**Hand-over after customer visit: robot vacuum cleaner that also mops**

The customer builds floor-care machines for a large appliance manufacturer. They need a round household robot that vacuums and mops in one pass and maps rooms with a spinning laser. They plan 50,000 a year. The manufacturer reopens terms every year, so small motors, cells, bearings and screws must be common sizes with more than one source.

**Where it works**
- Hard floors and low rugs, with hair, grit and damp.
- Under furniture with 110 mm clearance. It must turn on the spot in a 420 mm gap; soft bristles may bend.
- Over floor bars up to 10 mm high. It must stop at stairs and after light contact with furniture.
- Damp cloth must stay off rugs with 6 mm pile.

**What it must do**
- Travel at 0.25 m/s or more.
- Fan rated for at least 7,000 Pa.
- Hold 300 ml of dust and 200 ml of water.
- Run 5 hours in its lowest mode, and draw 85 W at full power from a 14.4 V supply.
- Weigh no more than 4.2 kg empty.

**The dock already exists**

The robot backs in. Heights are from the floor.
- Charging: 20 V, two contacts 37 mm either side of centre, 33 mm high. The dock's infrared beacon is between them.
- Water: filler on the rear centreline, 52 mm high.
- Dust: port on the robot's left side, 18 mm wide and 27 mm high, centred 54.5 mm behind the robot's centre and 37.5 mm high.

**In the owner's hands**
- The dust container lifts out from above. With it out, fingers must not reach the fan.
- Brushes, cloths and filter can be changed with no more than a screwdriver, without opening the body.

---

**What furniture, floor and dock fix**

With dust and water aboard the robot weighs about 4.1 kg, or 40 N. The worst wheel load is a 10 mm bar. A wheel of 35 mm radius carrying 17 N must lift itself about an edge √(35² − 25²) = 24.5 mm ahead, which takes 0.42 N m. A knock at 0.29 m/s carries ½ × 4.1 × 0.29² = 0.17 J.

I choose a 350 mm body, 78 mm high at the lid and 98 mm at the laser turret. The laser needs a free view, so its slot lies at 80 to 88 mm, above the lid. A turret in the middle would reach 36 mm behind centre and cover the front 19 mm of the bin, so it moves 73 mm forward.

**Keeping the weight ahead of the wheels**

The wheels stand on the centre line across the body, so the robot turns in place. Roller, bin, mops, fan and tank follow one another to the rear. The 400 g battery therefore goes 94.5 mm ahead of the axle. At the same distance behind, it would move the balance 2 × 0.4 × 94.5 / 4.1 = 18 mm back and tip the robot onto its pads.

Even so, a full tank needs a counterweight. Six 3 mm steel plates over the caster weigh about 275 g. They keep the weight an estimated 8 mm ahead of the axle; without them it would lie about 1 mm behind. The controller limits acceleration to 0.5 m/s².

**A dropping wheel beside a wide roller**

A motor in line with the wheel would reach inward to 73 mm from centre, into the roller's gear case, which extends to 90 mm. Instead the motor lies on the pivot of a trailing arm, 58.8 mm ahead of the axle, and the gears run along the arm outside the tyre. The motor's leads then hardly move.

Four 31:11 stages give 63:1. At 80 rpm the tyre runs at 0.29 m/s. Rated torque is 0.15 N m and peak 0.6 N m, against the 0.42 N m of the bar. At peak the last teeth carry 0.6 / 0.01085 = 55 N. They are 6.5 mm wide, where the others are 4 mm. Their root stress is about 55 / (6.5 × 0.7 × 0.33) = 37 MPa, against some 65 MPa at acetal's yield; fatigue is to be worked out.

The arm swings 27° and drops the wheel 27 mm. Its spring gives 8.7 N at the tyre. A 5 mm steel axle runs in two bronze bushes.

**A roller that follows rugs**

A fixed roller would lose a dip or dig into a rug. This one hangs in a carrier pivoted 44.7 mm ahead of it, and can rise 6 mm and sink 2 mm. A soft EPDM bellows joins it to the bin's well. Its 385-size motor turns it at 1,200 rpm through 7.9:1. Rated torque is 0.06 N m, or 3 N at the blade tips. Felt rings protect its ends from hair, and a latched guard keeps it in.

**Pads that lift with their own motors**

Separate lift motors would add two motors, drivers and sets of leads. Instead, each pad motor lifts its pad by running backward. A wrap spring locks the spindle's drum, and two lugs climb ramps of 30 mm lead by 8 mm onto a flat rest. That takes about 55 N mm including friction, against 150 N mm rated.

Forward, a spring presses the pad down with 3.2 N. At friction 0.6 and a mean radius of 47 mm this needs 90 N mm, plus 15 N mm for the wrap spring's drag. The 45 N mm left of the rated torque can turn another 1.6 N of wet pad and disc. The pads reach 135 mm to each side and wipe over the tyre tracks, which end at 127.5 mm.

**One gear set for six drives**

All trains use module 0.7 and an 11-tooth motor pinion; the roller's has a wider bore for its thicker shaft. Eleven identical cluster gears serve wheels, roller, brush and mops, on 2 mm steel pins. Wheels, side brush and mops share the 370 motor size. The side brush turns at 170 rpm through 30:1. Its rated 0.03 N m gives 0.4 N at the 78 mm bristle tips; whether that sweeps up grit is to be tested.

**Air and water**

Air passes from roller to bin, through mesh, sponge and pleated filter, then through the fan and a muffler to vents on the right. A small child's fingertip may be only 5.6 mm thick, and seven bars in the fan's suction duct would leave gaps of 7 to about 8 mm. Eleven bars stand there instead, with gaps of at most 4.7 mm. They leave about 690 mm² free, more than the blower's own inlet of 480 mm². The dock empties the bin through a rubber flap.

A crescent tank fills the space round the fan. A two-channel pump wets each pad through openings in its disc. A standpipe drains overfilling onto the left pad.

**Touch, stairs and the laser's blind spots**

The front half of the rim is a bumper with 3.5 mm travel that trips at about 4 N. Fan-shaped slots let it yield sideways too.

The front stair sensors look down 23 mm ahead of the caster's contact. Braking at 4 m/s² takes 0.29² / 8 = 11 mm, and a 20 ms delay adds 6 mm. Wet pads unload the tyres: that braking takes 16 N, all the load two tyres may then carry. At friction 0.5 they would brake at 0.5 × 16 / 4.1 = 1.95 m/s². Braking shifts load to the caster, 134 mm ahead, and with the weight some 39 mm up that leaves 1.7 m/s². The stop from 0.29 m/s would take about 31 mm. The bumper leaves the sensors no room further forward, so the controller limits the speed to 0.25 m/s while mopping. The stop then takes 0.25² / 3.4 = 18 mm and the delay 5 mm, 23 mm in all. At an edge the pads stop too, and their drag, not counted here, helps; if that is too little, softer mop springs must leave the tyres more load.

The turret's three posts each shade about 6°, one of them straight ahead. The front infrared receiver and the bumper cover that gap.

**Materials and moulds at 50,000 a year**

This volume suits injection moulding for nearly all the plastic. The chassis, bottom cover, front panel and lid are PC-ABS, the bumper's window is infrared-passing PC, and the other shell pieces are ABS. Gear cases and wheel arms are glass-filled nylon, to hold shaft centres. Gears are acetal, with nylon motor pinions. Walls are mostly 2 mm with 0.7° draft. Edges where mould halves shut on each other lean 4°.

Axles are headed from wire, balance plates stamped, and gaskets die cut. Tyres are moulded onto wheels, and roller blades onto the core.

**Bought units, power and leads**

The pack is 14.4 V, 5.2 Ah: 75 Wh, or 15 W for 5 hours. At 85 W it gives 5.9 A, under an 8 A fuse. Charging at 1.1 A takes nearly 5 hours plus the final taper.

Blower, laser unit, pump, filter and sensors are bought. Each load has its own lead to the main board at the front. Leads have slack at the arms and carrier, and the keys and laser have looped leads so the top can be lifted.

**Building it and opening it again**

Caster, wheel arms and housings go into the chassis first. Then come carrier, brush and mop drives, bin well, fan, tank and main board. The top shell is plugged in and screwed on, followed by bumper, battery, bottom cover, guard, side brush and pads.

In use, the bin lifts out under the lid, the roller's guard unlatches, the pads pull off magnets, and the side brush has one screw. The battery needs that screw and four more.

**Check against the brief**

- 110 mm clearance: met, 98 mm.
- 420 mm gap: met. The pads overhang the rear corners and sweep 371 mm. The bumper does not guard them there, so the controller must leave 11 mm more room on turns.
- 4.2 kg: met, 3.7 kg.
- 0.25 m/s: met, 0.29 m/s, and 0.25 m/s while mopping.
- 7,000 Pa fan: met, rated 8,000 Pa. Suction at the floor is to be tested.
- 300 ml dust: met, about 345 ml before the filters.
- 200 ml water: met, about 225 ml, of which 10 ml stays behind.
- 14.4 V: met. 85 W and five hours: to be tested; the loads' ratings add up to 99 W, so the fan may need capping.
- 6 mm rugs: met on the level, as the pads lift 8 mm. Whether wet cloth sags through the 2 mm left is to be tested.
- 10 mm bars: to be tested. The ramps start at 11.5 mm or higher, but lifted pads will rub on a 10 mm bar until steeper ramps in their gears lift them further. The tyres need a grip of 24.5 / 25 = 0.98 on its edge, so their lugs must hook it or be made deeper. Higher door sills are out of reach.
- Stairs and light contact: going forward, to be tested, wet tiles and dark floors included, as the stop while mopping leaves nothing to spare without the pads' drag; missed in reverse, as no stair sensor or bumper lies behind the axle. This stays open: the rear needs stair sensors and a bumper. Until then the controller must let it back only over floor that it has just crossed, and from there into the dock; how well it keeps to that track is to be tested.
- Dock positions: met. Docking and emptying are to be tested.
- Fingers: adult fingers are kept out. The 4.7 mm gaps are also too narrow for a small child's finger of 5.6 mm; whether a push bends the bars apart is to be tested.
- Common sizes: met for small motors, cells, bearings and screws. Blower, laser unit and pump have their own mountings, so a second source must match them.
- Owner's service: met. The roller's end caps are bonded, so wound hair must be cut off.
- Hair, grit and damp: felt seals the roller's ends and the pad spindles, and a cover shields the main board's middle; how long they keep dirt and water out is to be tested.
- 50,000 a year: the processes suit it; line output is to be tested.

Two more faults remain. A 2 mm strip between the pads stays unwiped; pads 1 mm larger in radius would close it. While mopping, a tyre may carry only 8 N, less than its spring's 8.7 N, so an arm can float off its stop; the spring must be softened to below 8 N.

design.py (build123d, millimetres) builds the pieces and their assembly, and ends with product, the parts list, where each made piece names the folder of its shop programs. Its other words: bodies: what moves as one, the first standing still; joins: how the copies of a body hold; joints: a tree, each at 0 in the pose drawn; after: joints that move first; holds_by: the pair that keeps a setting, or hand, or load; lifted: off the floor for this move; stops: copies that meet at the end of a range; couples: gears, screws, belts and cables; followers: pushed along until they touch; rolls: how it runs on the floor; springs: their two ends; cables: drawn only; order: each copy with the way it comes from, and how far; show: about six seconds of the product at work; comes_out: pulls right out; along: threaded on before the wire is fixed; bends: pressed aside as the other moves; in_place: wound, tied or threaded where it sits; limbs: a latch, tab or flap that bends as part of its piece; yearly: how many are made in a year; spec: the ratings, loads, sizes and flows of such a product; drives: what moves each axis; tools: tool points with their payload. Part 1 of 4:

FILE: design.py
"""Round lidar robot vacuum and mop, 350 x 98 mm. It drives toward -y; its left side is +x."""
from functools import cache
from math import acos, asin, atan2, copysign, cos, degrees, hypot, pi, radians, sin, tan

from build123d import *


# ---------------------------------------------------------------- moulding and screws
WALL = 2
DRAFT, BORE_DRAFT = 0.7, 0.55
SHUT = 4                                       # draft of edges at which a mould's halves shut on each other
BLEND, ROOT = WALL / 2, WALL / 4               # radii of inside corners: between walls; at the roots of ribs and bosses
GATE_ROOM = 0.8                                # for a gate's mark, where another piece lies on it or moves past it
PLAY = 0.25                                    # on the diameter of moulded running fits
GRIP, HARD_GRIP = 0.04, 0.02                   # on the diameter of press fits; in glass-filled nylon
LEAD_IN = 0.3
BIG, SMALL, TINY = 2.9, 2.2, 2                 # thread-forming screws for plastics
BOSS = {BIG: 6.2, SMALL: 4.8, TINY: 4.8}
PILOT = {BIG: 2.3, SMALL: 1.75, TINY: 1.6}
CLEAR = {BIG: 3.2, SMALL: 2.5}
SUNK_HEAD = 4.2                                # of the small countersunk screw

# ---------------------------------------------------------------- body
BODY_R, HEIGHT = 175, 98
BELLY_Z, UNDER_Z, FLOOR_Z = 10, 16, 19         # bottom cover; both faces of the chassis floor
SKIRT_Z = 20
CEILING_Z, DECK_Z = 72.5, 75                   # both faces of the top shell's deck
RIM_Z, LID_Z, TOP_Z = 75.2, 75.5, 78           # rim, underside and top of lid and front panel
LID_R, PANEL_R, EDGE_R = 173.2, 164, 2
DECK_R, LEDGE_R, LEDGE_Z = 163.5, 168.2, 70.5
STEP_AT, STEP_SLOPE = (162, 0), 0.6            # the slanted step behind each end of the bumper
SEAM_Y, SEAM_X, SEAM_SLOPE, SEAM_R, SEAM_GAP = -73, 122, 1.14, 28, 0.9
SCALLOP_Y, SCALLOP_R, FINGER_Z = 149, 105, 70
TURRET, TURRET_R, MOAT_R = (0, -73), 36, 43
COLLAR_R, COLLAR_TOP, CAP_SEAM_Z = 38.5, 79, 96.4    # the panel's collar round the turret; the seam under the turret's cap
SLOT_Z, SLOT_R, POST_W = (80, 88), 1.5, 3.6
KEY, KEY_SIZE, KEY_PITCH = (0, -142), (37, 18), 19
KEY_TRAVEL, KEY_FLOAT = 0.3, 0.3               # down to the switches' stop, and up to the panel
MICROPHONES = [(x, -124) for x in (-15, 0, 15)]
VENT_Y, VENT_Z, VENT_PITCH, VENT_H, VENTS = (21, 110), 35, 4.4, 2, 8
VENT_RIBS = (33, 70.6, 92)
HINGE_X, HINGE_Y, HINGE_Z, HINGE_W, HINGE_PIN = 94, -85, 72.5, 12, 3.5
NECK_R, HINGE_TONGUE, LID_SWING = (14, 19), 25, 95
LID_MAGNETS = [(-72, 140), (72, 140)]
POSTS, POST_Z = [(49, -150), (-49, -150), (143, 75), (-143, 75), (88, -130), (-76, -92)], 65
PANEL_SCREWS, PANEL_FOOT_Z = [(52, -126), (-52, -126), (125, -86), (-125, -86), (106.5, -77.5), (-106.5, -77.5)], 70
PANEL_HOLE, PANEL_FLOAT = 2.6, 0.6                                                     # the four outer ones are slots, so much longer each way
TURRET_SCREWS, TURRET_SCREW_Z = [(46, -87), (-46, -87)], 73.6
RESET = (-67, -67)
TUB_WALL, TUB_TOP, REAR_TOP, FRONT_R, REAR_R, RIB = 3, 66, 42, 168.4, 172.4, 2         # the chassis's walls

# ---------------------------------------------------------------- bumper
STRIP_Z, BUMPER_Z, BUMPER_TOP, BUMPER_END_Z = 13, 15, 73, 20
BUMPER_WALL, LIP_R, STRIP_R, STRIP_ANGLE, BUMP = 2.4, 167.7, 159.5, 78, 3.5
TONGUE_R, TONGUE_Z = 166.6, (71.3, 72.3)                                               # low behind the lip; the bumper hangs by it on the ledge
WINDOW_Z, WINDOW_ANGLE, WINDOW_CORNERS = (24, 61), 84, (6, 2.5)
APERTURE_Y, APERTURE_Z, APERTURE_SIZE, APERTURE_BEVEL = -37.5, 43, (16, 20), 35
BUMPER_BOSS_R, BUMPER_BOSS_ANGLES, BUMPER_BOSS_Z = 170, (5, 37.5, 60), 23
PEG_R, PEG_ANGLE, PEG_D, PEG_FAN = 162, 42, 4, 55                                      # the slots fan out this far each way
BUMPER_SPRING_X, BUMPER_SPRING_Y, BUMPER_SPRING_D = 39.5, (-166, -150), 4.5

# ---------------------------------------------------------------- gears, all
MODULE, SHIFT, BACKLASH, PRESSURE_ANGLE = 0.7, 0.3, 0.07, 20
PINION, CLUSTER, BRUSH_TEETH, MOP_TEETH = 11, 31, 42, 58
FACE, LEVEL, END_PLAY = 4, 4.6, 0.2            # face width, and the step from one mesh to the next
LAST_FACE = 6.5                                # of a wheel's last stage: 30 MPa at the root when its tyre slips
CLUSTER_H, LONG_CLUSTER_H = (LEVEL + face + END_PLAY for face in (FACE, LAST_FACE))
MESH = MODULE * (PINION + CLUSTER) / 2
FIRST_Z = 2.6                                  # from a motor's face to the first wheel
KEEPER_Z, KEEPER_D = FIRST_Z + FACE + 0.7, 3.4  # a post before each pinion keeps it on the shaft's flat
PIN_D, PIN_SEAT, PIN_FLOOR, CASE_R = 2, 3, 0.8, 14.4
CAN_370, CAN_385 = (24.4, 30.8, 17, 6.4, 2), (27.7, 37.8, 16, 10, 2.3)    # can, length, pitch of the M2.5 holes, spigot, shaft

# ---------------------------------------------------------------- wheels, all
TRACK, WHEEL_R, TYRE_W, RIM_R, LUGS = 235, 35, 20, 30.5, 20
ARM, ARM_X, ARM_DROP = 4 * MESH, 129, 27       # axle to pivot; inboard face of the gear case; swing
WHEEL_OUT = TRACK / 2 + TYRE_W / 2 - ARM_X     # the wheel's outer face, from the gear case
ARM_RIM, ARM_LOW, ARM_HIGH, OUTER_BUSH_Z = 8, 14.2, 25.8, 21
ARM_SCREWS = [(38, 15.6), (38, -15.6), (-15.6, 0)]
AXLE_D, WHEEL_SEAT_D, SHOULDER_D, BUSH_BORE, BUSH_D, BUSH_L, TRUNNION_D = 5, 4, 6, 5.05, 8, 4, 9
LEVER, LEVER_STEM, LEVER_LEAN, LEVER_W, EYE_D, EYE_T = 30, 24.3, 13, 4.4, 6.4, 3
HOOD_X, HOOD_Z, SADDLE_X = 103, 57, 147
HOOD_SCREWS = [(136, -80.4), (161.3, -22), (141, 30)]
WHEEL_SPRING_X, WHEEL_SPRING_D, WHEEL_SPRING_L = 138.5, 7.5, 80
DROP_SWITCH = (126, -44.9)
CASTER, CASTER_R, CASTER_W, TRAIL, FORK_R, STEM_D = (0, -141), 12, 12, 7, 19.5, 4
FORK_Z, CASTER_ROOF_Z, CASTER_SEAT_Z, CASTER_BOSS_Z = (14, 28), 29, 32, 43
RUNNER_Z, RUNNER_SLOPE = (4.5, 13.3), 30       # the fork's runners ride up a sill until the wheel takes over

# ---------------------------------------------------------------- roller, all
ROLLER_Y, ROLLER_R, CORE_R, CORE_X = -15, 20, 11, (-82, 70)
GROOVE_R, CHEVRON, BLADE_T, BRISTLE_T, SQUARE = 8.5, 4, 1.6, 2.4, 7
CHAMBER_R, CARRIER_X, CARRIER_Z, CARRIER_Y = 21.5, (-90, 76.5), 15, (-40.5, 9.6)
PIVOT_Y, PIVOT_Z, PIVOT_D, FLOAT, ROLLER_SINK = -59.7, 25, 5, 7.7, 2.5    # the roller rises 6 and sinks 2
CARRIER_ARMS = [(-70.5, -1), (21.5, 1)]        # x of each arm, and the side of its trunnion
SPOUT_Z, SPOUT_SIZE, SPOUT_Y, THROAT_Y, BEAD = 52, (60, 14), (-6, -2), -21, 0.9
ROLLER_MOTOR, IDLER_MESH, DRIVE_RIM = (-37, 24), 21.3, 12    # in the gear case, from the roller's axis
DRIVE_EARS = [(13, 24), (24, 8)]
DRIVE_SCREWS = [(-20.2, 37.3), (-33.6, 3.3), (15.3, -3)]
GUARD_Z, GUARD_RAMP, LATCH_X, BLOCK = 4, ((-36, 4), (-57, 11.5)), (-62, 50), 16
OPENING_Y = CARRIER_Y[0] - 3.2                 # front edge of the roller's opening in the chassis

# ---------------------------------------------------------------- side brush and mops
BRUSH, BRUSH_REACH, BRUSH_POSE = (-111, -96), 78, 214
BRUSH_TRAIN, BRUSH_EARS = -41, [(-20.5, -9.5), (60, 14.5), (1, 22.5)]
MOP, MOP_R, PAD_T = (68, 97), 67, 4
MOP_TRAIN, MOP_EARS = -8, [(-18.5, 20.5), (-18.5, -20.5), (72, 0)]
SPIGOT_Z, LAST_Z, CASE_Z = 17, 24, 38          # spigot, last gear and rim of the upright gear cases
SPINDLE_D, SPINDLE_Z, HEXAGON = 14, 9, 8
LUG_Z, LUG_D, LUG_R = 31.2, 3, 10.2
CAM_R, SLEEVE_R, CAM_TOP = (7.25, 10.8), 12.1, 41
LEAD, MOP_LIFT, MOP_SINK, REST_TURN = 30, 8, 2, 20    # the ramps' lead; a pad's travel above and below the floor; the flat on top
MOP_SPRING_Z, MOP_SPRING_D = (28.5, 42.5), 8.4
DRUM_D, DRUM_Z, KEY_W, KEY_R = 18, (19, 23.8), 2, 5.8
CLUTCH_WIRE, CLUTCH_COILS, CLUTCH_PITCH, CLUTCH_BEND, CLUTCH_LEG = 0.7, 5, 0.72, 1.1, 3.5
CLUTCH_GRIP = 1.1                              # its coils are wound so much smaller than the drum

# ---------------------------------------------------------------- air and water, all
WELL_X, WELL_Y, WELL_WALL, WELL_TOP = 101.9, (13.3, 72.7), 2.9, 72.3
BIN_X, BIN_Y, BIN_WALL, BIN_TOP = 98.3, (17, 69), 1.6, 73.4
INLET_Z, INLET_SIZE, OUTLET_Z, OUTLET_SIZE = 54, (60, 16), 30.5, (72, 13)
FAN_BARS, FAN_BAR_PITCH, FAN_BAR_T, FAN_BAR_Y = 11, 6.1, 1.9, (70.8, 76)    # across the suction mouth, set back from the bin's gasket
FILTER_W, FILTER_Y, FILTER_SEAT_Y = 90, (47.5, 49, 52, 62), 65    # faces of mesh, sponge and HEPA filter, and the seat of its gasket
RECESS_W, RECESS_DEEP, BIN_KEY_Z = 22, 5.8, 48    # the recess in the bin's right end holds the lid's latch, and keys the bin in its well
PORT_Y, PORT_Z, PORT_SIZE = 54.5, 37.5, (18, 27)
FAN, FAN_R, DUCT_Z, FAN_Z = (0, 112), 36, 42, (46.5, 61.5)
FAN_SCREWS = [(39, 103), (-39, 103), (24, 79)]
FAN_MOUTH, FAN_MOUTH_SIZE = (-42, 86.2, 54), (20, 15)
WELL_SCREWS = [(0, 78), (150, 39.5), (-128, 55)]
EXHAUST_WALL, EXHAUST_FLOORS, EXHAUST_SCREW = 1.4, (45.1, 40.3, 32), (-112, 47)
TANK_R, TANK_TOP, TANK_STEP_Z, TANK_WALL = 167.6, 65.5, 48, 2
TANK_SCREW_R, TANK_SCREW_ANGLE, CONTACT_R, CONTACT_Z, FILLER_Z = 160, 167.5, 171, 33, 52
PUMP, PUMP_SCREWS, DIP_HOLE = (70, 88), [(62, 88), (82, 88)], (85, 56)
DIP_FOOT, DIP_Z = (DIP_HOLE[0], 131), (FLOOR_Z + 4, FLOOR_Z + 12)    # the dip tube's mouth, and the top of its socket
DIP_SOCKET_D, DIP_GRIP_D, DIP_BORE, DIP_SLIT = 6.4, 3.8, 2.4, 1.6
NOZZLES, OVERFLOW, OVERFLOW_D = [(108, 70), (-118, 109.5)], (55, 143), 6.6
LEVEL_STRIP = (6, 36, 1.6)

# ---------------------------------------------------------------- electrics, all
BATTERY, BATTERY_SIZE, BAY_TOP = (8, -94.5), (135, 38, 37), 52.5
COVER_R, COVER_Y, COVER_BEVEL, COVER_RAMP = 155.5, -57, 25, 55    # rear edge and front ramp, from the upright
COVER_LAND = 1                                 # the ramp ends in an upright edge so high
COVER_SCREWS = [(88, -76), (-88, -76), (30, -127), (-30, -127)]
CLIFF_SIZE, FRONT_CLIFF, FRONT_CLIFF_Z = (13, 8, 4), (26, -157.5), 17.5    # the front pair looks down 23 ahead of the caster's wheel
CLIFF_R, CLIFF_ANGLE = 139, 59
BOARD_Z, BOARD_T, KEY_BOARD_Z, SWITCH_H = 55, 1.6, 67, 4.3
BOARD_SCREWS = [(-42, -122.5), (70, -122.5), (-68.2, -78), (84.5, -96)]
KEY_SCREWS = [(23, -136), (-23, -136)]
LIDAR_Z, LIDAR_EAR_Z, LIDAR_MOTOR = 62, 65, (-45, -55)
LIDAR_SCREWS = [(34, -98), (-34, -98), (14, -32.5), (-14, -32.5)]
SPEAKER, SONAR, BEACON, BEACON_Z = (108, -103), (58.5, -127), (0, -152), 37
DOCK_EYE = (22, 10, 3.6)                       # the rear receiver, between the charging contacts
BUMP_SWITCH_R, BUMP_SWITCH_ANGLE, BUMP_SWITCH_Z = 164.9, 23.5, 21
LEAD_SLOT = (97.5, -72.5)

# ---------------------------------------------------------------- balance
# With a full tank, a full bin and wet pads the robot would sit back on its lifted mops; steel plates over the caster keep its weight 8 mm before the axle.
# That bears 2 m/s2; the controller ramps the wheels at a quarter of it.
PLATE_T, PLATES, PLATE_SCREWS = 3, 6, [(26, -124), (-26, -124)]
PLATE_HALF = [(10.5, -133.5), (10.5, -160), (25.5, -160), (25.5, -135), (37, -135), (37, -118)]


# ---------------------------------------------------------------- sketches and features
def polar(r, angle, at=(0, 0)):
    """The point at r from at; the angle counts from straight ahead (-y) toward the robot's left (+x)."""
    return at[0] + r * sin(radians(angle)), at[1] - r * cos(radians(angle))


def both(*points):
    """Each point and its twin on the other side."""
    return [(side * x, *rest) for x, *rest in points for side in (1, -1)]


def lean(height, draft=DRAFT):
    """What a drafted wall moves over this height."""
    return abs(height) * tan(radians(draft))


def disc(d, *at):
    with BuildSketch() as s:
        with Locations(*at or [(0, 0)]):
            Circle(d / 2)
    return s.sketch


def rect(u0, u1, v0, v1, r=0):
    with BuildSketch() as s:
        with Locations(((u0 + u1) / 2, (v0 + v1) / 2)):
            Rectangle(abs(u1 - u0), abs(v1 - v0))
        if r:
            fillet(s.vertices(), r)
    return s.sketch


def oblong(w, h, r=0, at=(0, 0)):
    return rect(at[0] - w / 2, at[0] + w / 2, at[1] - h / 2, at[1] + h / 2, r)


def poly(*corners):
    """A polygon; a corner (u, v, r) is rounded."""
    points = [c[:2] for c in corners]
    area = sum(a[0] * b[1] - a[1] * b[0] for a, b in zip(points, points[1:] + points[:1]))
    with BuildSketch() as s:
        Polygon(*(points if area > 0 else points[::-1]), align=None)
        for u, v, r in (c for c in corners if len(c) == 3):
            fillet(s.vertices().sort_by_distance((u, v, 0))[0], r)
    return s.sketch


def band(*circles):
    """The outline of a taut band round circles (u, v, r), given anticlockwise."""
    runs = []
    for (u0, v0, r0), (u1, v1, r1) in zip(circles, circles[1:] + circles[:1]):
        out = atan2(v1 - v0, u1 - u0) - acos((r0 - r1) / hypot(u1 - u0, v1 - v0))
        runs.append(((u0 + r0 * cos(out), v0 + r0 * sin(out)), (u1 + r1 * cos(out), v1 + r1 * sin(out))))
    with BuildSketch() as s:
        with BuildLine():
            for run, following in zip(runs, runs[1:] + runs[:1]):
                TangentArc(run[1], following[0], tangent=Line(*run) % 1)
        make_face()
    return s.sketch


def sector(r0, r1, a0, a1):
    with BuildSketch() as s:
        with BuildLine():
            arcs = [ThreePointArc(polar(r, a0), polar(r, (a0 + a1) / 2), polar(r, a1)) for r in (r0, r1)]
            for end in (0, 1):
                Line(arcs[0] @ end, arcs[1] @ end)
        make_face()
    return s.sketch


def hexagon(flats):
    with BuildSketch() as s:
        RegularPolygon(flats / 2, 6, major_radius=False)
    return s.sketch


def union(sketches):
    return Sketch() + list(sketches)


def twin(sketch):
    """The sketch and its mirror image on the other side."""
    return sketch + sketch.mirror(Plane.YZ)


def grown(sketch, by):
    """The outline moved outward, or inward if negative."""
    return Sketch([Face(f.outer_wire().offset_2d(by, Kind.INTERSECTION)) for f in sketch.faces()])


def prism(sketch, start, end, taper=DRAFT, along="Z"):
    """The sketch, (x, y) along Z, (y, z) along X or (x, z) along Y, extruded from start to end. It narrows toward the end."""
    plane, sign = {"Z": (Plane.XY, 1), "X": (Plane.YZ, 1), "Y": (Plane.XZ, -1)}[along]
    base, way = plane.offset(sign * start), plane.z_dir * sign * (end - start)
    solids = [Solid.extrude(base * face, way) for face in sketch.faces()]
    if taper:
        neutral = Plane(base.origin, z_dir=way)
        solids = [s.draft([f for f in s.faces() if abs(f.normal_at().dot(plane.z_dir)) < 0.5], neutral, taper) for s in solids]
    return solids


def pad(sketch, start, end, taper=DRAFT, along="Z"):
    add(prism(sketch, start, end, taper, along))


def pocket(sketch, start, end, taper=DRAFT, along="Z"):
    add(prism(sketch, start, end, taper, along), mode=Mode.SUBTRACT)


def holes(d, places, start, end, along="Z"):
    pocket(disc(d, *places), start, end, 0, along)


def turned(*profile, at=((0, 0),), mode=Mode.ADD):
    """A profile of (radius, z) corners, revolved about an upright axis at each place."""
    solid = Solid.revolve((Plane.XZ * poly(*profile)).face(), 360, Axis.Z)
    add([Pos(*p) * solid for p in at], mode=mode)


def crowned(sketch, start, end, r):
    """A drafted prism along z, with the edges of its far end rounded."""
    return [s.fillet(r, s.faces().sort_by(Axis.Z)[-1 if end > start else 0].edges()) if r else s for s in prism(sketch, start, end)]


def roots(part, z, way=1):
    """The inside corners in which walls, ribs and bosses rise (1) or hang (-1) from the level faces at z."""
    faces = [(f, way * (f.position_at(0.5, 0.5).Z - z), way * f.normal_at().Z) for f in part.faces()]
    standing = {e for f, high, slope in faces if high > 0.01 and abs(slope) < 0.2 for e in f.edges()}
    return ShapeList(e for f, high, slope in faces if abs(high) < 0.001 and slope > 0.999 for e in f.edges() if e in standing)


def footed(solids, r, z=FLOOR_Z):
    """Walls, ribs or bosses that stand on z, with their roots rounded out into the floor."""
    floor = prism(oblong(400, 400), z, z - 1, 0)[0]
    whole = floor + solids
    return (whole.fillet(r, roots(whole, z)) - floor).solids()


def cup(sketch, rim, crown, wall=WALL, outside=0, inside=0):
    """A drafted shell that is open at rim and shut at crown, where its corners have these radii."""
    add(crowned(sketch, rim, crown, outside))
    add(crowned(grown(sketch, -wall), rim, crown - copysign(wall, crown - rim), inside), mode=Mode.SUBTRACT)


def pilots(places, mouth, bottom, screw=BIG):
    """Drafted pilot holes with a lead-in."""
    r, lead = PILOT[screw] / 2, copysign(LEAD_IN, bottom - mouth)
    narrow = r - abs(bottom - mouth) * tan(radians(BORE_DRAFT))
    turned((0, mouth), (r + LEAD_IN, mouth), (r, mouth + lead), (narrow, bottom), (0, bottom), at=places, mode=Mode.SUBTRACT)


def bosses(places, root, top, screw=BIG, bottom=None):
    """Screw bosses that rise from root to top."""
    pad(disc(BOSS[screw] + 2 * lean(top - root), *places), root, top)
    pilots(places, top, root if bottom is None else bottom, screw)


def cone(r, rim=SKIRT_Z, crown=DECK_Z):
    """The body's drafted wall as a solid, r at the rim."""
    return prism(disc(2 * r), rim, crown)[0]


def turn(point, angle, at=(0, 0)):
    """A point of a module that stands at at, turned by angle."""
    c, s = cos(radians(angle)), sin(radians(angle))
    return at[0] + c * point[0] - s * point[1], at[1] + s * point[0] + c * point[1]


# ---------------------------------------------------------------- top shell, lid, front panel, turret, keys
def behind_step(shift=0):
    x, y = STEP_AT[0], STEP_AT[1] + shift
    inner, outer = (x - 12, y - 12 * STEP_SLOPE), (x + 28, y + 28 * STEP_SLOPE)
    return poly(inner, outer, (outer[0], 200), (-outer[0], 200), (-outer[0], outer[1]), (-inner[0], inner[1]))


def body_plan(front_r, rear_r, shift=0, corner=3):
    """The outline from above: narrow where the bumper wraps it, full behind the two steps."""
    with BuildSketch() as s:
        add(disc(2 * front_r) + (disc(2 * rear_r) & behind_step(shift)))
        fillet(s.vertices().filter_by(lambda v: abs(v.X) > rear_r - 2), corner)
    return s.sketch


def scallop(more=0):
    return disc(2 * (SCALLOP_R + more), (0, SCALLOP_Y + SCALLOP_R))


def before_seam(more):
    out = 190
    y = SEAM_Y + (out - SEAM_X) * SEAM_SLOPE
    return grown(poly((-out, -200), (out, -200), (out, y), (SEAM_X, SEAM_Y, SEAM_R), (-SEAM_X, SEAM_Y, SEAM_R), (-out, y)), more)


@cache
def top_plan(less=0):
    with BuildSketch() as s:
        add(body_plan(PANEL_R - less, LID_R - less, 0.5 + 1.2 * less) - scallop(less))
        fillet(s.vertices().filter_by(lambda v: v.Y > SCALLOP_Y - less), 30 - less)
    return s.sketch


def top_plate(keep, hollow):
    """The round-edged plate that lid and front panel share, cut down to one of them."""
    with BuildPart() as p:
        pad(top_plan(), RIM_Z, TOP_Z, 0)
        fillet(p.edges().group_by(Axis.Z)[-1], EDGE_R)
        add(prism(keep, RIM_Z - 1, TOP_Z + 1, 0), mode=Mode.INTERSECT)
        pocket(top_plan(2.4) & hollow - disc(2 * MOAT_R + 2, TURRET), RIM_Z, LID_Z, 0)
    return p.part


def make_lid():
    everything = oblong(400, 400)
    with BuildPart() as p:
        add(top_plate(everything - before_seam(SEAM_GAP / 2), everything - before_seam(SEAM_GAP / 2 + WALL)))
        pocket(disc(2 * MOAT_R, TURRET), TOP_Z, RIM_Z)    # swings past the turret with 1.5 to spare
        pad(disc(9, *LID_MAGNETS), LID_Z, LID_Z - 3, 0)    # magnet seats
        holes(6.1, LID_MAGNETS, LID_Z - 3, LID_Z)
        pad(twin(oblong(HINGE_W, 1.4, at=(HINGE_X, HINGE_Y + HINGE_TONGUE))), LID_Z, LID_Z - 0.8, 0)    # tongues that locate the hinges
    return p.part


def key_plan(more=0):
    w, h = (v + 2 * more for v in KEY_SIZE)
    return band((KEY[0] - (w - h) / 2, KEY[1], h / 2), (KEY[0] + (w - h) / 2, KEY[1], h / 2))


def make_front_panel():
    blunt = rect(-200, 200, -200, -32)
    with BuildPart() as p:
        add(top_plate(before_seam(-SEAM_GAP / 2) & blunt, before_seam(-SEAM_GAP / 2 - WALL)))
        turned((0, RIM_Z), (MOAT_R - 1.2, RIM_Z), (MOAT_R - 1.2, TOP_Z - 1.6), (COLLAR_R + 0.2, TOP_Z - 1.2), (COLLAR_R, COLLAR_TOP, 0.8), (0, COLLAR_TOP), at=[TURRET])
        pocket(disc(2 * TURRET_R + 1.2, TURRET), COLLAR_TOP, RIM_Z)
        pocket(key_plan(0.25), LID_Z, TOP_Z, 0)
        holes(1.5, MICROPHONES, LID_Z, TOP_Z)
        bosses(PANEL_SCREWS, LID_Z, PANEL_FOOT_Z, SMALL)
        keepers = both(*[(HINGE_X + side * (HINGE_W / 2 + 2.3), HINGE_Y) for side in (1, -1)])
        pad(union(oblong(1.4, 3, at=k) for k in keepers), LID_Z, HINGE_Z + HINGE_PIN / 2 + 0.15, 0)    # over the hinge pins
    return p.part


def make_lid_hinge():
    """A gooseneck about its pin, which lies along x.."""
    seat = LID_Z - HINGE_Z
    neck = (disc(2 * NECK_R[1]) - disc(2 * NECK_R[0])) & rect(0, 20, -20, seat - 1)
    profile = neck + rect(-2.5, 1.5, -NECK_R[1], 0) + disc(5) + rect(15, 34, seat - 3.6, seat) - oblong(1.5, 1.6, at=(HINGE_TONGUE, seat))
    with BuildPart() as p:
        for side in (1, -1):
            pad(profile, 0, side * HINGE_W / 2, along="X")
            pad(disc(HINGE_PIN), side * HINGE_W / 2, side * (HINGE_W / 2 + 3), 0, "X")
    return p.part


def vent_slots():
    slots = union(rect(*VENT_Y, z - VENT_H / 2, z + VENT_H / 2, 0.8) for z in (VENT_Z + k * VENT_PITCH for k in range(VENTS)))
    return Part(prism(slots, -120, -200, 0, "X")) - cone(BODY_R - WALL - 0.4)


def dust_port():
    return prism(oblong(*PORT_SIZE, 3, (PORT_Y, PORT_Z)), 150, 200, 0, "X")


def rear_ports():
    x = polar(CONTACT_R, TANK_SCREW_ANGLE)[0]
    ports = disc(10, (0, FILLER_Z)) + twin(oblong(13, 12, 2, (x, CONTACT_Z))) + oblong(DOCK_EYE[0] - 3, DOCK_EYE[1] - 3, 2, (0, CONTACT_Z))
    return prism(ports, 160, 200, 0, "Y")


def finger_plan(more=0):
    return disc(2 * (BODY_R - WALL - 0.7 + more / 2)) & scallop(3 + more)


def hinge_slots():
    slots = twin(rect(HINGE_X - HINGE_W / 2 - 0.2, HINGE_X + HINGE_W / 2 + 0.2, HINGE_Y - 3.9, HINGE_Y + 34.9))
    return prism(slots, DECK_Z, HINGE_Z - 4, -SHUT)


def under_ledge():
    """The bumper wraps the front, so the wall ends here."""
    return prism(rect(-200, 200, -200, -0.8), SKIRT_Z, LEDGE_Z - WALL, SHUT)


def panel_seats(d):
    """The two middle screws place the front panel; the outer four lie in slots, which take up the mouldings' shrinkage."""
    return disc(d, *PANEL_SCREWS[:2]) + [band((x - PANEL_FLOAT, y, d / 2), (x + PANEL_FLOAT, y, d / 2)) for x, y in PANEL_SCREWS[2:]]


def hinge_seats():
    r = (HINGE_PIN + PLAY) / 2
    seat = band((HINGE_Y, HINGE_Z, r), (HINGE_Y, DECK_Z + 5, r + 0.2))
    return [s for x, in both((HINGE_X,)) for s in prism(seat, x - HINGE_W / 2 - 3.3, x + HINGE_W / 2 + 3.3, 0, "X")]


def make_top_shell():
    plan = body_plan(DECK_R, BODY_R)
    with BuildPart() as p:
        pad(plan, SKIRT_Z, DECK_Z)
        add(crowned(grown(plan, -WALL), SKIRT_Z, CEILING_Z, BLEND), mode=Mode.SUBTRACT)
        add(under_ledge(), mode=Mode.SUBTRACT)
        with BuildPart():    # the ledge under the bumper's lip
            inner, root = DECK_R - 1.5, DECK_R - lean(LEDGE_Z - SKIRT_Z) + 0.1
            turned((inner, LEDGE_Z - WALL), (LEDGE_R, LEDGE_Z - WALL), (LEDGE_R, LEDGE_Z), (root, LEDGE_Z, ROOT), (root - 0.4, CEILING_Z - 0.5), (inner, CEILING_Z - 0.5))
            add(prism(sector(inner - 1, LEDGE_R + 1, -88.5, 88.5), SKIRT_Z, DECK_Z, 0), mode=Mode.INTERSECT)
        # finger pocket under the lid's scallop, with the lug in its wall
        under_lid = lambda e: e.geom_type == GeomType.CIRCLE and e.arc_center.Y > SCALLOP_Y + 50 and e.length > 50
        pad(finger_plan(WALL), CEILING_Z, FINGER_Z - WALL)
        pocket(finger_plan(), DECK_Z, FINGER_Z, 2)
        fillet(roots(p.part, FINGER_Z).filter_by(under_lid), BLEND)
        fillet(roots(p.part, CEILING_Z, -1).filter_by(under_lid), BLEND)
        pad(rect(-4, 4, BODY_R - 6, BODY_R - WALL), FINGER_Z, DECK_Z, 2)
        pocket(rect(-2.5, 2.5, BODY_R - 4.6, BODY_R - 2.4), DECK_Z, DECK_Z - 2.5, 0)
        # exhaust vents on the right, with ribs behind their bars
        add(vent_slots(), mode=Mode.SUBTRACT)
        ribs = union(rect(-180, -100, y - 1.1, y + 1.1) for y in VENT_RIBS) & (disc(2 * BODY_R - 2.6) - disc(2 * BODY_R - 11))
        pad(ribs, CEILING_Z, VENT_Z - 4, BORE_DRAFT)
        add(dust_port() + rear_ports(), mode=Mode.SUBTRACT)    # the dock's ports
        # what lid and panel cover
        pad(twin(oblong(HINGE_W + 10, 10, 1, (HINGE_X, HINGE_Y - 1))), CEILING_Z, HINGE_Z - 3.6)
        add(hinge_slots() + hinge_seats(), mode=Mode.SUBTRACT)
        pocket(rect(-BIN_X - 1.3, BIN_X + 1.3, BIN_Y[0] - 1.6, BIN_Y[1] + 1.6, 4), CEILING_Z, DECK_Z, 0)
        pocket(disc(2 * TURRET_R + 0.8, TURRET) + key_plan(2), CEILING_Z, DECK_Z, 0)
        pocket(oblong(8, 2 * (2 + GATE_ROOM), 1, (KEY[0], KEY[1] - KEY_SIZE[1] / 2)), CEILING_Z, DECK_Z, 0)    # room for the key island's gate mark
        holes(2, [*MICROPHONES, RESET], CEILING_Z, DECK_Z)
        holes(CLEAR[SMALL], TURRET_SCREWS, CEILING_Z, DECK_Z)
        holes(5, TURRET_SCREWS, TURRET_SCREW_Z, DECK_Z)
        pad(panel_seats(9.2), CEILING_Z, PANEL_FOOT_Z - WALL)
        pocket(panel_seats(5.6), DECK_Z, PANEL_FOOT_Z)
        pocket(panel_seats(PANEL_HOLE), PANEL_FOOT_Z - WALL, PANEL_FOOT_Z, 0)
        pad(disc(12.4, *LID_MAGNETS), CEILING_Z, CEILING_Z - 4.6)
        holes(9.6, LID_MAGNETS, CEILING_Z - 0.3, DECK_Z)
        holes(6.1, LID_MAGNETS, CEILING_Z - 3.3, CEILING_Z)
        bosses(POSTS, CEILING_Z, POST_Z, bottom=CEILING_Z + 0.6)
        bosses(LIDAR_SCREWS, CEILING_Z, LIDAR_EAR_Z, bottom=CEILING_Z + 0.6)
        bosses(KEY_SCREWS, CEILING_Z, KEY_BOARD_Z + BOARD_T, SMALL, bottom=CEILING_Z + 1.5)
        grid = [oblong(57, 1.5, at=(69.5, y)) for y in (-20, -5, 10)] + [oblong(1.5, 30, at=(x, -5)) for x in (43, 60, 90)]
        pad(twin(union(grid)), CEILING_Z, CEILING_Z - 7)
        holes(CAN_370[0], UPRIGHT_MOTORS, CEILING_Z, CEILING_Z + 1.2)    # room for the upright motors' tags
        pocket(disc(7, *both((TRACK / 2, 0))), CEILING_Z, CEILING_Z + GATE_ROOM, 45)    # and for the gate marks of the wheel housings
        y, z = turn((ROLLER_Y - PIVOT_Y, ROLLER_R - PIVOT_Z), FLOAT, (PIVOT_Y, PIVOT_Z))
        pad(twin(oblong(2.4, 16, at=(60, y))), CEILING_Z, z + CHAMBER_R + WALL + 0.02)    # the roller's carrier rises against these
    return p.part


TURRET_FOOT_R, TURRET_TOP_R = TURRET_R + 0.2, TURRET_R - 0.2


def make_turret():
    """About the lidar's axis."""
    r, top = TURRET_FOOT_R, TURRET_TOP_R
    ears = [(x - TURRET[0], y - TURRET[1]) for x, y in TURRET_SCREWS]
    flange = CEILING_Z - WALL
    with BuildPart() as p:
        seam = [(top, CAP_SEAM_Z), (top - 0.7, CAP_SEAM_Z)]
        turned((r - WALL, flange), (r + 2, flange), (r + 2, CEILING_Z), (r, CEILING_Z), *seam, (top - 0.75, HEIGHT, 1.2), (0, HEIGHT),
               (0, HEIGHT - WALL), (top - WALL, HEIGHT - WALL, 0.5))
        with BuildPart(mode=Mode.SUBTRACT):    # the scanning slot, between three posts
            turned((r - 3, SLOT_Z[0] + 0.7), (r + 1, SLOT_Z[0] - 0.3), (r + 1, SLOT_Z[1] + 0.3), (r - 3, SLOT_Z[1] - 0.7))
            post = oblong(POST_W + 2 * SLOT_R, 12, at=(0, sum(SLOT_Z) / 2)) - twin(rect(POST_W / 2, 9, SLOT_Z[0] - 0.31, SLOT_Z[1] + 0.31, SLOT_R + 0.6))
            add([Rot(Z=a) * prism(post, -40, -30, 0, "Y")[0] for a in (0, 120, 240)], mode=Mode.SUBTRACT)
        pad(union(band((0.8 * x, 0.8 * y, 3.6), (x, y, 3.4)) for x, y in ears) - disc(2 * r), flange, CEILING_Z, 0)
        pad(disc(BOSS[SMALL], *ears), flange, flange - 4)
        pilots(ears, CEILING_Z, flange - 4, SMALL)
    return p.part


KEY_POINTS = [(KEY[0] + side * KEY_PITCH / 2, KEY[1]) for side in (1, -1)]
SWITCH_TOP, KEY_FLANGE_Z = KEY_BOARD_Z + BOARD_T + SWITCH_H, LID_Z - KEY_FLOAT


def make_key_island():
    with BuildPart() as p:
        pad(key_plan(), KEY_FLANGE_Z, TOP_Z, 0)
        fillet(p.edges().group_by(Axis.Z)[-1], 0.5)
        pad(key_plan(1.7), KEY_FLANGE_Z, KEY_FLANGE_Z - 1.2, 0)    # flange under the panel and plungers
        pocket(key_plan(-1.6), KEY_FLANGE_Z - 1.2, TOP_Z - 1.6, 0)
        pad(disc(2.8, *KEY_POINTS), TOP_Z - 1.6, SWITCH_TOP)
    return p.part


# ---------------------------------------------------------------- bumper
BUMPER_SCREWS = both(*[polar(BUMPER_BOSS_R, a) for a in BUMPER_BOSS_ANGLES])
PEGS = both(polar(PEG_R, PEG_ANGLE))
BUMPER_SPRING_Z = FLOOR_Z + BUMPER_SPRING_D / 2 + 0.1


def bumper_r(z):
    return BODY_R - lean(z - STRIP_Z)


def window_seat(less=0):
    """The window's room in the bumper: a band with bevelled edges and rounded ends, wider outside."""
    low, high, bevel = WINDOW_Z[0] + 3 * less, WINDOW_Z[1] - less, 0.15
    outer, inner = (lambda z: bumper_r(z) + 0.5), (lambda z: bumper_r(z) - BUMPER_WALL - 0.5)
    end = polar(BODY_R, WINDOW_ANGLE)[1] - less
    with BuildPart() as p:
        turned((inner(low), low + 2 * bevel), (outer(low), low), (outer(high), high), (inner(high), high - 2 * bevel))
        side = poly((-200, low - 0.2), (end, low - 0.2, WINDOW_CORNERS[0]), (end, high + 0.2, WINDOW_CORNERS[1]), (-200, high + 0.2))
        add(prism(side, -200, 200, 0, "X"), mode=Mode.INTERSECT)
    return p.part


WINDOW_GATE_Z, GATE_LIP = WINDOW_Z[0] + 0.2, 0.7    # a lip so thick hides the gate marks of window and bumper


def window_gate_room():
    y = GATE_LIP - bumper_r(WINDOW_GATE_Z)
    return prism(rect(-6, 6, y, y + 3), WINDOW_GATE_Z - GATE_ROOM, WINDOW_GATE_Z + 0.2, 0)


def make_bumper():
    top, low = bumper_r(BUMPER_TOP), bumper_r(BUMPER_Z)
    rise = polar(BODY_R, STRIP_ANGLE)[1]
    with BuildPart() as p:
        turned((low - BUMPER_WALL, BUMPER_Z), (low, BUMPER_Z), (top, BUMPER_TOP - 0.4, 0.8), (LIP_R, BUMPER_TOP + 0.4),
               (LIP_R, TONGUE_Z[1] + 0.2), (TONGUE_R, TONGUE_Z[1]), (TONGUE_R, TONGUE_Z[0]), (top - BUMPER_WALL, LEDGE_Z + 0.1))
        pocket(behind_step(-7.5), BUMPER_Z, TOP_Z, 0)
        pocket(poly((rise, BUMPER_Z), (10, BUMPER_Z), (10, BUMPER_END_Z + 1.6)), -200, 200, 0, "X")
        add(window_seat(), mode=Mode.SUBTRACT)
        add(window_gate_room(), mode=Mode.SUBTRACT)
        with BuildPart():    # bosses for the strip's screws and seats for the springs
            for x, y in BUMPER_SCREWS:
                pad(band((x, y - 14, 2.9), (x, y, 2.4)), BUMPER_Z, BUMPER_BOSS_Z + 0.4, 0)
                pocket(poly((y - 20, BUMPER_BOSS_Z + 0.4), (y + 4, BUMPER_BOSS_Z - 0.1), (y + 4, 30), (y - 20, 30)), x - 4, x + 4, 0, "X")
            seats = both((BUMPER_SPRING_X, BUMPER_SPRING_Z))
            pad(disc(4.6, *seats), BUMPER_SPRING_Y[0] - 7, BUMPER_SPRING_Y[0], along="Y")
            pad(disc(3.2, *seats), BUMPER_SPRING_Y[0], BUMPER_SPRING_Y[0] + 2.5, 3, "Y")
            add(cone(BODY_R - 1, STRIP_Z), mode=Mode.INTERSECT)
        pilots(BUMPER_SCREWS, BUMPER_Z, BUMPER_Z + 6.6, SMALL)
    return p.part


def aperture():
    """The wall sensor's opening; its bevelled rim widens outward."""
    inside = BODY_R - BUMPER_WALL - 1
    opening = prism(oblong(*APERTURE_SIZE, 5, (0, APERTURE_Z)), -inside, -inside - 40, -APERTURE_BEVEL, "X")[0]
    return Rot(Z=degrees(asin(-APERTURE_Y / BODY_R))) * opening


def make_bumper_window():
    with BuildPart() as p:
        add(window_seat(0.05))
        pad(oblong(10, 4, at=(0, 1 - BODY_R)), WINDOW_GATE_Z, WINDOW_GATE_Z + 1, 0)    # a flat for the gate
        add(cone(BODY_R - 0.1, STRIP_Z), mode=Mode.INTERSECT)
        add(cone(BODY_R - BUMPER_WALL, STRIP_Z), mode=Mode.SUBTRACT)
        add(aperture(), mode=Mode.SUBTRACT)
    return p.part


def countersinks(places, z, screw=SMALL):
    """From below."""
    r, bore = SUNK_HEAD / 2 + 0.1, CLEAR[screw] / 2
    turned((0, z), (r, z), (r, z + 0.1), (bore, z + 0.1 + r - bore), (bore, z + WALL), (0, z + WALL), at=places, mode=Mode.SUBTRACT)


def make_bumper_strip():
    with BuildPart() as p:
        pad(sector(STRIP_R, BODY_R, -STRIP_ANGLE, STRIP_ANGLE), STRIP_Z, BUMPER_Z, 0)
        pad(sector(STRIP_R, STRIP_R + 1.4, -STRIP_ANGLE, STRIP_ANGLE), BUMPER_Z, UNDER_Z - 0.2, 0)    # slides under the chassis
        pad(disc(PEG_D, *PEGS), BUMPER_Z, FLOOR_Z - 0.3)    # guide the bumper and keep it on
        countersinks(BUMPER_SCREWS, STRIP_Z)
        pocket(sector(BODY_R - BUMPER_WALL - 1, BODY_R - GATE_LIP, -3, 3), BUMPER_Z, BUMPER_Z - GATE_ROOM, 0)    # room for the bumper's gate mark
        pocket(sector(STRIP_R - 1, STRIP_R + 2 * BUMP, -12.5, 12.5), STRIP_Z, UNDER_Z, 0)    # clears the caster and the front cliff sensors' view
    return p.part


# ---------------------------------------------------------------- gears and motors
@cache
def teeth(count):
    """An involute outline with a tooth on +x. Pinions are shifted out, wheels in."""
    shift, alpha = SHIFT if count == PINION else -SHIFT, radians(PRESSURE_ANGLE)
    pitch = MODULE * count / 2
    base, tip, root = pitch * cos(alpha), pitch + MODULE * (1 + shift), pitch - MODULE * (1.25 - shift)
    involute = lambda a: tan(a) - a
    half = lambda r: (pi / 2 + 2 * shift * tan(alpha)) / count - BACKLASH / 2 / pitch + involute(alpha) - involute(acos(min(base / r, 1)))
    at = lambda k, side, r: turn((r, 0), 360 * k / count + side * degrees(half(r)))
    low = max(base, root)
    edges = []
    for k in range(count):
        for side in (-1, 1):
            edges.append(Edge.make_three_point_arc(*(at(k, side, r) for r in (low, 0.6 * low + 0.4 * tip, tip))))
            if root < low:
                edges.append(Edge.make_line(at(k, side, root), at(k, side, low)))
        edges += [Edge.make_line(at(k, -1, tip), at(k, 1, tip)), Edge.make_line(at(k, 1, root), at(k + 1, -1, root))]
    face = Face(Wire(edges))
    return Sketch([face if face.normal_at().Z > 0 else -face])


def gear_wheel(count, z, hub_d):
    """Teeth from z up, with the web cored out from below."""
    pad(teeth(count), z, z + FACE, 0)
    pocket(disc(MODULE * count - 5.4) - disc(hub_d), z, z + FACE - WALL, 0)


def phases(centres, wheels, last):
    """The angle of each shaft of a train, motor first, so that all teeth mesh when the last wheel stands at last."""
    angles = [last]
    for driver, driven, (small, large) in list(zip(centres, centres[1:], wheels))[::-1]:
        way = degrees(atan2(driver[1] - driven[1], driver[0] - driven[0]))
        angles.insert(0, way + 180 + (((way - angles[0]) * large / 360 + 0.5) % 1) * 360 / small)
    return angles


def flatted(d):
    """A motor's shaft with its flat."""
    return disc(d) - rect(d / 2 - 0.4, d, -d, d)


def lead_in(d, mouth, way, at=(0, 0)):
    """A chamfer at the mouth of a bore that runs up (1) or down (-1) from there."""
    turned((0, mouth), (d / 2 + LEAD_IN, mouth), (d / 2 - 0.5, mouth + way * (0.5 + LEAD_IN)), (0, mouth + way * (0.5 + LEAD_IN)), at=[at], mode=Mode.SUBTRACT)


def make_pinion(can=CAN_370):
    with BuildPart() as p:
        pad(teeth(PINION), 0, FACE + 2 * END_PLAY, 0)
        pocket(flatted(can[4] - GRIP), 0, FACE + 2 * END_PLAY, 0)
        lead_in(can[4], 0, 1)
    return p.part


def make_roller_pinion():
    return make_pinion(CAN_385)


def make_cluster_gear(height=CLUSTER_H, bore=PIN_D + PLAY):
    with BuildPart() as p:
        gear_wheel(CLUSTER, 0, 6)
        pad(teeth(PINION), FACE, height, 0)
        pocket(disc(bore), 0, height, BORE_DRAFT)
        lead_in(bore, 0, 1)
    return p.part


def make_long_cluster_gear():
    """Its drafted bore starts wider, to leave the same play at the narrow end."""
    return make_cluster_gear(LONG_CLUSTER_H, PIN_D + PLAY + 0.05)


def make_axle_gear():
    """Pressed on a wheel's axle as far as its shoulder; the teeth reach on round the outer bush."""
    with BuildPart() as p:
        gear_wheel(CLUSTER, 0, 10)
        pad(teeth(CLUSTER) - disc(MODULE * CLUSTER - 6.4), FACE, LAST_FACE, 0)
        holes(AXLE_D - GRIP, [(0, 0)], 0, FACE)
        lead_in(AXLE_D, 0, 1)
    return p.part


def make_idler_gear():
    """Its long hub runs on a steel pin."""
    with BuildPart() as p:
        gear_wheel(CLUSTER, LEVEL, 5.6)
        pad(disc(5.6), LEVEL, 0)
        pocket(disc(PIN_D + PLAY), 0, LEVEL + FACE, BORE_DRAFT)
        lead_in(PIN_D + PLAY, 0, 1)
    return p.part


def pin_seat(at, top, outside, deep=PIN_SEAT):
    """(u, v, top, foot) of the seat of a gear's pin."""
    return *at, top, max(top - deep, outside + PIN_FLOOR)


def pin_seats(seats, outside, inside):
    """Bosses with blind seats for the gears' pins; the tall ones are cored from outside."""
    for u, v, top, foot in seats:
        pad(disc(5 + 2 * lean(top - inside), (u, v)), inside, top)
        holes(PIN_D - HARD_GRIP, [(u, v)], foot, top)
        lead_in(PIN_D, top, -1, (u, v))
        if foot > outside + WALL:
            pocket(disc(2.6, (u, v)), outside, foot - PIN_FLOOR)


def pin_socket(at, mouth, tip, face):
    """A cover's blind socket for the tip of a pin; it stands out of the cover's face if it must."""
    if tip + 0.1 + PIN_FLOOR > face + 0.15:
        pad(disc(5, at), face, tip + 0.1 + PIN_FLOOR, 0)
    pocket(disc(PIN_D + 0.2, at), mouth, tip + 0.1, BORE_DRAFT)
    lead_in(PIN_D + 0.2, mouth, 1, at)


def motor_holes(can, at=(0, 0), angle=0):
    return [turn((0, side * can[2] / 2), angle, at) for side in (1, -1)]


def motor_seat(can, at, start, end, angle=0):
    holes(can[3] + 0.2, [at], start, end)
    holes(2.8, motor_holes(can, at, angle), start, end)


TAG_R, TAG_H = 9.5, 2.4


def make_motor(can=CAN_370, encoder=False):
    """A brushed motor's can, with its face at z = 0. Behind it are the rear bearing's boss and two solder tags, or the encoder's board."""
    r, length, spigot, bore = can[0] / 2, can[1], can[3] / 2, can[4] / 2 + 0.05
    with BuildPart() as p:
        turned((bore, 1.7), (spigot, 1.7), (spigot, 0), (r, 0, 0.6), (r, -length, 0.6), (bore, -length), (bore, 2.5 - length),
               (r - 3, 2.5 - length), (r - 3, -3.5), (bore, -3.5))
        holes(2.5, motor_holes(can), 0, -3.5)
        if encoder:
            pad(disc(2 * r - 2) - disc(4), -length, -length - 1.2, 0)
            pad(oblong(3, 4, at=(7.5, 0)), -length - 1.2, -length - 3.4, 0)
        else:
            pad(disc(2 * spigot) - disc(2 * bore), -length, -length - 1.5, 0)
            pad(twin(oblong(0.4, 2, at=(TAG_R, 0))), -length, -length - TAG_H, 0)
    return p.part

def make_armature(can=CAN_370, encoder=False):
    r, length, shaft = can[0] / 2, can[1], can[4] / 2
    with BuildPart() as p:
        turned((0, 2), (shaft, 2), (shaft, -3.6), (3, -3.6), (3, -6), (r - 3.4, -6), (r - 3.4, 8 - length), (3, 8 - length), (3, 2.6 - length),
               (shaft, 2.6 - length), (shaft, -length), (0, -length))
        pad(flatted(can[4]), 2, FIRST_Z + FACE + END_PLAY, 0)
        if encoder:
            turned((0, -length), (shaft, -length), (shaft, -length - 1.6), (5, -length - 1.6), (5, -length - 3.4), (0, -length - 3.4))
    return p.part


# ---------------------------------------------------------------- drive wheels
# A module's own frame: the origin is on the axle at the gear case's inboard face, +x leads to the pivot, +z outboard.
ARM_SHAFTS = [(k * MESH, 0) for k in (4, 3, 2, 1, 0)]
ARM_LEVELS = [FIRST_Z + k * LEVEL for k in range(4)]
ARM_PINS, ARM_PIN_SEATS = [14, 18, 18], [PIN_SEAT, PIN_SEAT, 4.7]
on_lever = lambda r: turn((0, r), -LEVER_LEAN, (ARM, 0))
EYE = on_lever(LEVER)
ARM_Y = -ARM
HOOK_Y, HOOK_Z = EYE_D / 2 + 0.4 - EYE[0], WHEEL_R + EYE[1]


def arm_plan(less=0):
    return band((0, 0, CASE_R - less), (ARM, 0, CASE_R - less))


def eye_plan():
    """The flat lug that the spring's hook goes through. It overhangs the lever's end, so that the hook's loop is free."""
    foot, neck = ((*on_lever(r), LEVER_W / 2 - 0.1) for r in (CASE_R + 4, LEVER_STEM))
    return band(foot, neck) + band(neck, (*EYE, EYE_D / 2))


ARM_SEATS = [pin_seat(at, z - END_PLAY, 0, deep) for at, z, deep in zip(ARM_SHAFTS[1:4], ARM_LEVELS, ARM_PIN_SEATS)]


def make_right_wheel_arm():
    with BuildPart() as p:
        pad(arm_plan() + disc(BOSS[SMALL] + 0.3, *ARM_SCREWS), 0, ARM_RIM)
        pad(disc(2 * RIM_R - 3), 0, WALL, 0)    # dust shield, whose lip runs inside the wheel's rim
        pad(disc(2 * RIM_R - 5) - disc(2 * RIM_R - 8), 0, -3, 0)
        fillet(roots(p.part, 0, -1), ROOT)
        fillet(roots(p.part, WALL), BLEND)
        pad(band((*on_lever(CASE_R), LEVER_W / 2), (*on_lever(LEVER_STEM), LEVER_W / 2)), ARM_RIM, 0)
        pad(eye_plan() - disc(2.6, EYE), ARM_RIM, ARM_RIM + EYE_T, 0)
        add(crowned(arm_plan(WALL - 0.1), ARM_RIM, WALL, BLEND), mode=Mode.SUBTRACT)
        # the motor's cup is the inboard trunnion; a rib stops it at its saddle
        pad(disc(2 * CASE_R, (ARM, 0)), 0, -28)
        pad(oblong(2 * CASE_R + 2, 2, at=(ARM, 0)) - rect(0, ARM, -2, 2), 0, HOOD_X + WALL + 0.3 - ARM_X)
        add(crowned(disc(CAN_370[0] + 0.8, (ARM, 0)), -28, 0, ROOT), mode=Mode.SUBTRACT)
        motor_seat(CAN_370, (ARM, 0), 0, WALL)
        pad(disc(BUSH_D + 4), WALL, BUSH_L - 1, 0)
        pad(disc(BUSH_D + 4), 0, -1, 0)
        pocket(disc(BUSH_D), BUSH_L - 1, -1, BORE_DRAFT)
        pin_seats(ARM_SEATS, 0, WALL)
        fillet(roots(p.part, WALL).filter_by(lambda e: (e @ 0.5).X < 2.5 * MESH) + roots(p.part, 0, -1).filter_by(lambda e: (e @ 0.5).X < MESH), ROOT)
        pilots(ARM_SCREWS, ARM_RIM, ARM_RIM - 6, SMALL)
    return p.part


def make_left_wheel_arm():
    with BuildPart() as p:
        add(mirror(make_right_wheel_arm(), Plane.XZ, mode=Mode.PRIVATE))
    return p.part


def crown(less):
    """The high part of an arm's cover, over the last two wheels."""
    return band((0, 0, CASE_R - less), (MESH, 0, CASE_R - less), (2 * MESH, 0, 8 - less), (MESH, 0, CASE_R - less))


def make_arm_cover():
    shoulder = SADDLE_X - WALL - 0.3 - ARM_X
    with BuildPart() as p:
        pad(arm_plan(), ARM_RIM, ARM_LOW)
        pad(crown(0), ARM_RIM, ARM_HIGH)
        pad(disc(BOSS[SMALL] + 1.6, *ARM_SCREWS), ARM_RIM, ARM_RIM + 1.8, 0)
        pocket(disc(4.7, *ARM_SCREWS), ARM_HIGH, ARM_RIM + 1.8)
        add(crowned(arm_plan(WALL), ARM_RIM, ARM_LOW - WALL, BLEND), mode=Mode.SUBTRACT)
        add(crowned(crown(WALL), ARM_RIM, ARM_HIGH - WALL, BLEND), mode=Mode.SUBTRACT)
        holes(CLEAR[SMALL], ARM_SCREWS, ARM_RIM, ARM_RIM + 1.8)
        pad(disc(TRUNNION_D + 3, (ARM, 0)), ARM_LOW, shoulder)
        pad(disc(TRUNNION_D, (ARM, 0)), shoulder, shoulder + 3, BORE_DRAFT)
        pocket(disc(TRUNNION_D - 3.6, (ARM, 0)), shoulder + 3, ARM_LOW)
        pad(disc(BUSH_D + 3.6), ARM_HIGH - WALL, OUTER_BUSH_Z, 0)
        pocket(disc(BUSH_D), OUTER_BUSH_Z, OUTER_BUSH_Z + BUSH_L, BORE_DRAFT)
        holes(AXLE_D + 1, [(0, 0)], OUTER_BUSH_Z, ARM_HIGH)    # its lip keeps the bush in
        pad(disc(KEEPER_D, (ARM, 0)), ARM_LOW - WALL, KEEPER_Z)
        for (u, v, top, foot), gear, length, roof in zip(ARM_SEATS, (CLUSTER_H, CLUSTER_H, LONG_CLUSTER_H), ARM_PINS, (ARM_LOW, ARM_HIGH, ARM_HIGH)):
            pad(disc(5, (u, v)), roof - WALL, top + gear + 2 * END_PLAY)
            pin_socket((u, v), top + gear + 2 * END_PLAY, foot + length, roof)
    return p.part


def make_bush():
    r, bore = BUSH_D / 2, BUSH_BORE / 2
    with BuildPart() as p:
        turned((bore, 0), (r - 0.45, 0), (r - 0.15, 0.3), (r, 0.3), (r, BUSH_L - 0.3), (r - 0.15, BUSH_L - 0.3), (r - 0.45, BUSH_L), (bore, BUSH_L))
    return p.part


AXLE_Z, COLLAR_Z, COLLAR_D = (-10, OUTER_BUSH_Z + BUSH_L), (BUSH_L - 0.8, BUSH_L + 0.8), 8


def axle_profile():
    """The wheel's knurled seat passes through the inner bush without touching it; wheel and gear each stop on a shoulder."""
    r, seat, shoulder, (low, high), (c0, c1) = AXLE_D / 2, WHEEL_SEAT_D / 2, SHOULDER_D / 2, AXLE_Z, COLLAR_Z
    return [(0, low), (seat - 0.4, low), (seat, low + 0.4), (seat, WHEEL_OUT), (r - 0.2, WHEEL_OUT), (r, WHEEL_OUT + 0.2), (r, c0), (COLLAR_D / 2, c0), (COLLAR_D / 2, c1),
            (shoulder, c1), (shoulder, ARM_LEVELS[-1]), (r, ARM_LEVELS[-1]), (r, high - 0.4), (r - 0.4, high), (0, high)]


def make_axle():
    with BuildPart() as p:
        turned(*axle_profile())
    return p.part


WHEEL_IN = WHEEL_OUT - TYRE_W


def wheel_blank():
    with BuildPart() as p:
        turned((0, WHEEL_IN), (RIM_R - lean(TYRE_W), WHEEL_IN), (RIM_R, WHEEL_OUT), (0, WHEEL_OUT))
    return p.part


def make_wheel():
    with BuildPart() as p:
        add(wheel_blank())
        add(crowned(disc(2 * RIM_R - 2 * WALL), WHEEL_OUT, WHEEL_IN + WALL, BLEND), mode=Mode.SUBTRACT)
        pad(union(Rot(Z=a) * rect(3, RIM_R - 1, -0.7, 0.7) for a in range(0, 360, 60)), WHEEL_IN + WALL, WHEEL_OUT - 5, BORE_DRAFT)
        pad(disc(10.4), WHEEL_IN + WALL, WHEEL_OUT)
        pocket(disc(6.4), WHEEL_IN, AXLE_Z[0])
        holes(WHEEL_SEAT_D - GRIP, [(0, 0)], AXLE_Z[0], WHEEL_OUT)
        lead_in(WHEEL_SEAT_D - GRIP, WHEEL_OUT, -1)
    return p.part


def make_tyre():
    """Two staggered rows of lugs, moulded on the wheel."""
    middle, step = (WHEEL_IN + WHEEL_OUT) / 2, 360 / LUGS
    with BuildPart() as p:
        for side, end in enumerate((WHEEL_IN, WHEEL_OUT)):
            starts = [(k + side / 2) * step for k in range(LUGS)]
            pad(disc(2 * WHEEL_R - 3.6) + [sector(RIM_R, WHEEL_R, a - 5, a + 5) for a in starts], middle, end)
        add(wheel_blank(), mode=Mode.SUBTRACT)
    return p.part


def hood_plan(less=0):
    """The left wheel's opening, from above: the chassis's collar and the housing share it."""
    x, front, out = HOOD_X, ARM_Y - CASE_R - 3.6, 157.5
    return grown(poly((x, front, 3.5), (SADDLE_X, front, 7), (SADDLE_X, -50, 1.5), (out, -43, 4), (out, 24, 6), (135, 24, 1.5), (135, 41, 4), (x, 41, 4)), -less)


def saddles(side, over=0.5):
    """Half-round seats of the arm's two trunnions."""
    cup_d = 2 * (CASE_R - lean(ARM_X - HOOD_X - WALL))
    return [s for d, x in ((cup_d, HOOD_X), (TRUNNION_D, SADDLE_X - WALL))
            for s in prism(disc(d + PLAY, (ARM_Y, WHEEL_R)), side * (x - over), side * (x + WALL + over), 0, "X")]


def hump(less):
    """Over the tyre."""
    round_top = prism(disc(2 * (WHEEL_R + 2.3) - 1.5 * less, (0, WHEEL_R)), 90, 140, 0, "X")[0]
    sharp = round_top & prism(rect(HOOD_X + less, 134.5 - less, -40, 40), WHEEL_R, 80)[0]
    return sharp.fillet(BLEND + 0.75 * (WALL - less), sharp.edges().filter_by(lambda e: (e @ 0.5).Z > WHEEL_R + 1 and abs((e % 0.5).X) < 0.5))


LEVER_STOP_Y = ARM_Y + (HOOD_Z - WHEEL_R) * tan(radians(ARM_DROP - LEVER_LEAN)) + LEVER_W / 2 / cos(radians(ARM_DROP - LEVER_LEAN))
HORN_Y = HOOK_Y + WHEEL_SPRING_L
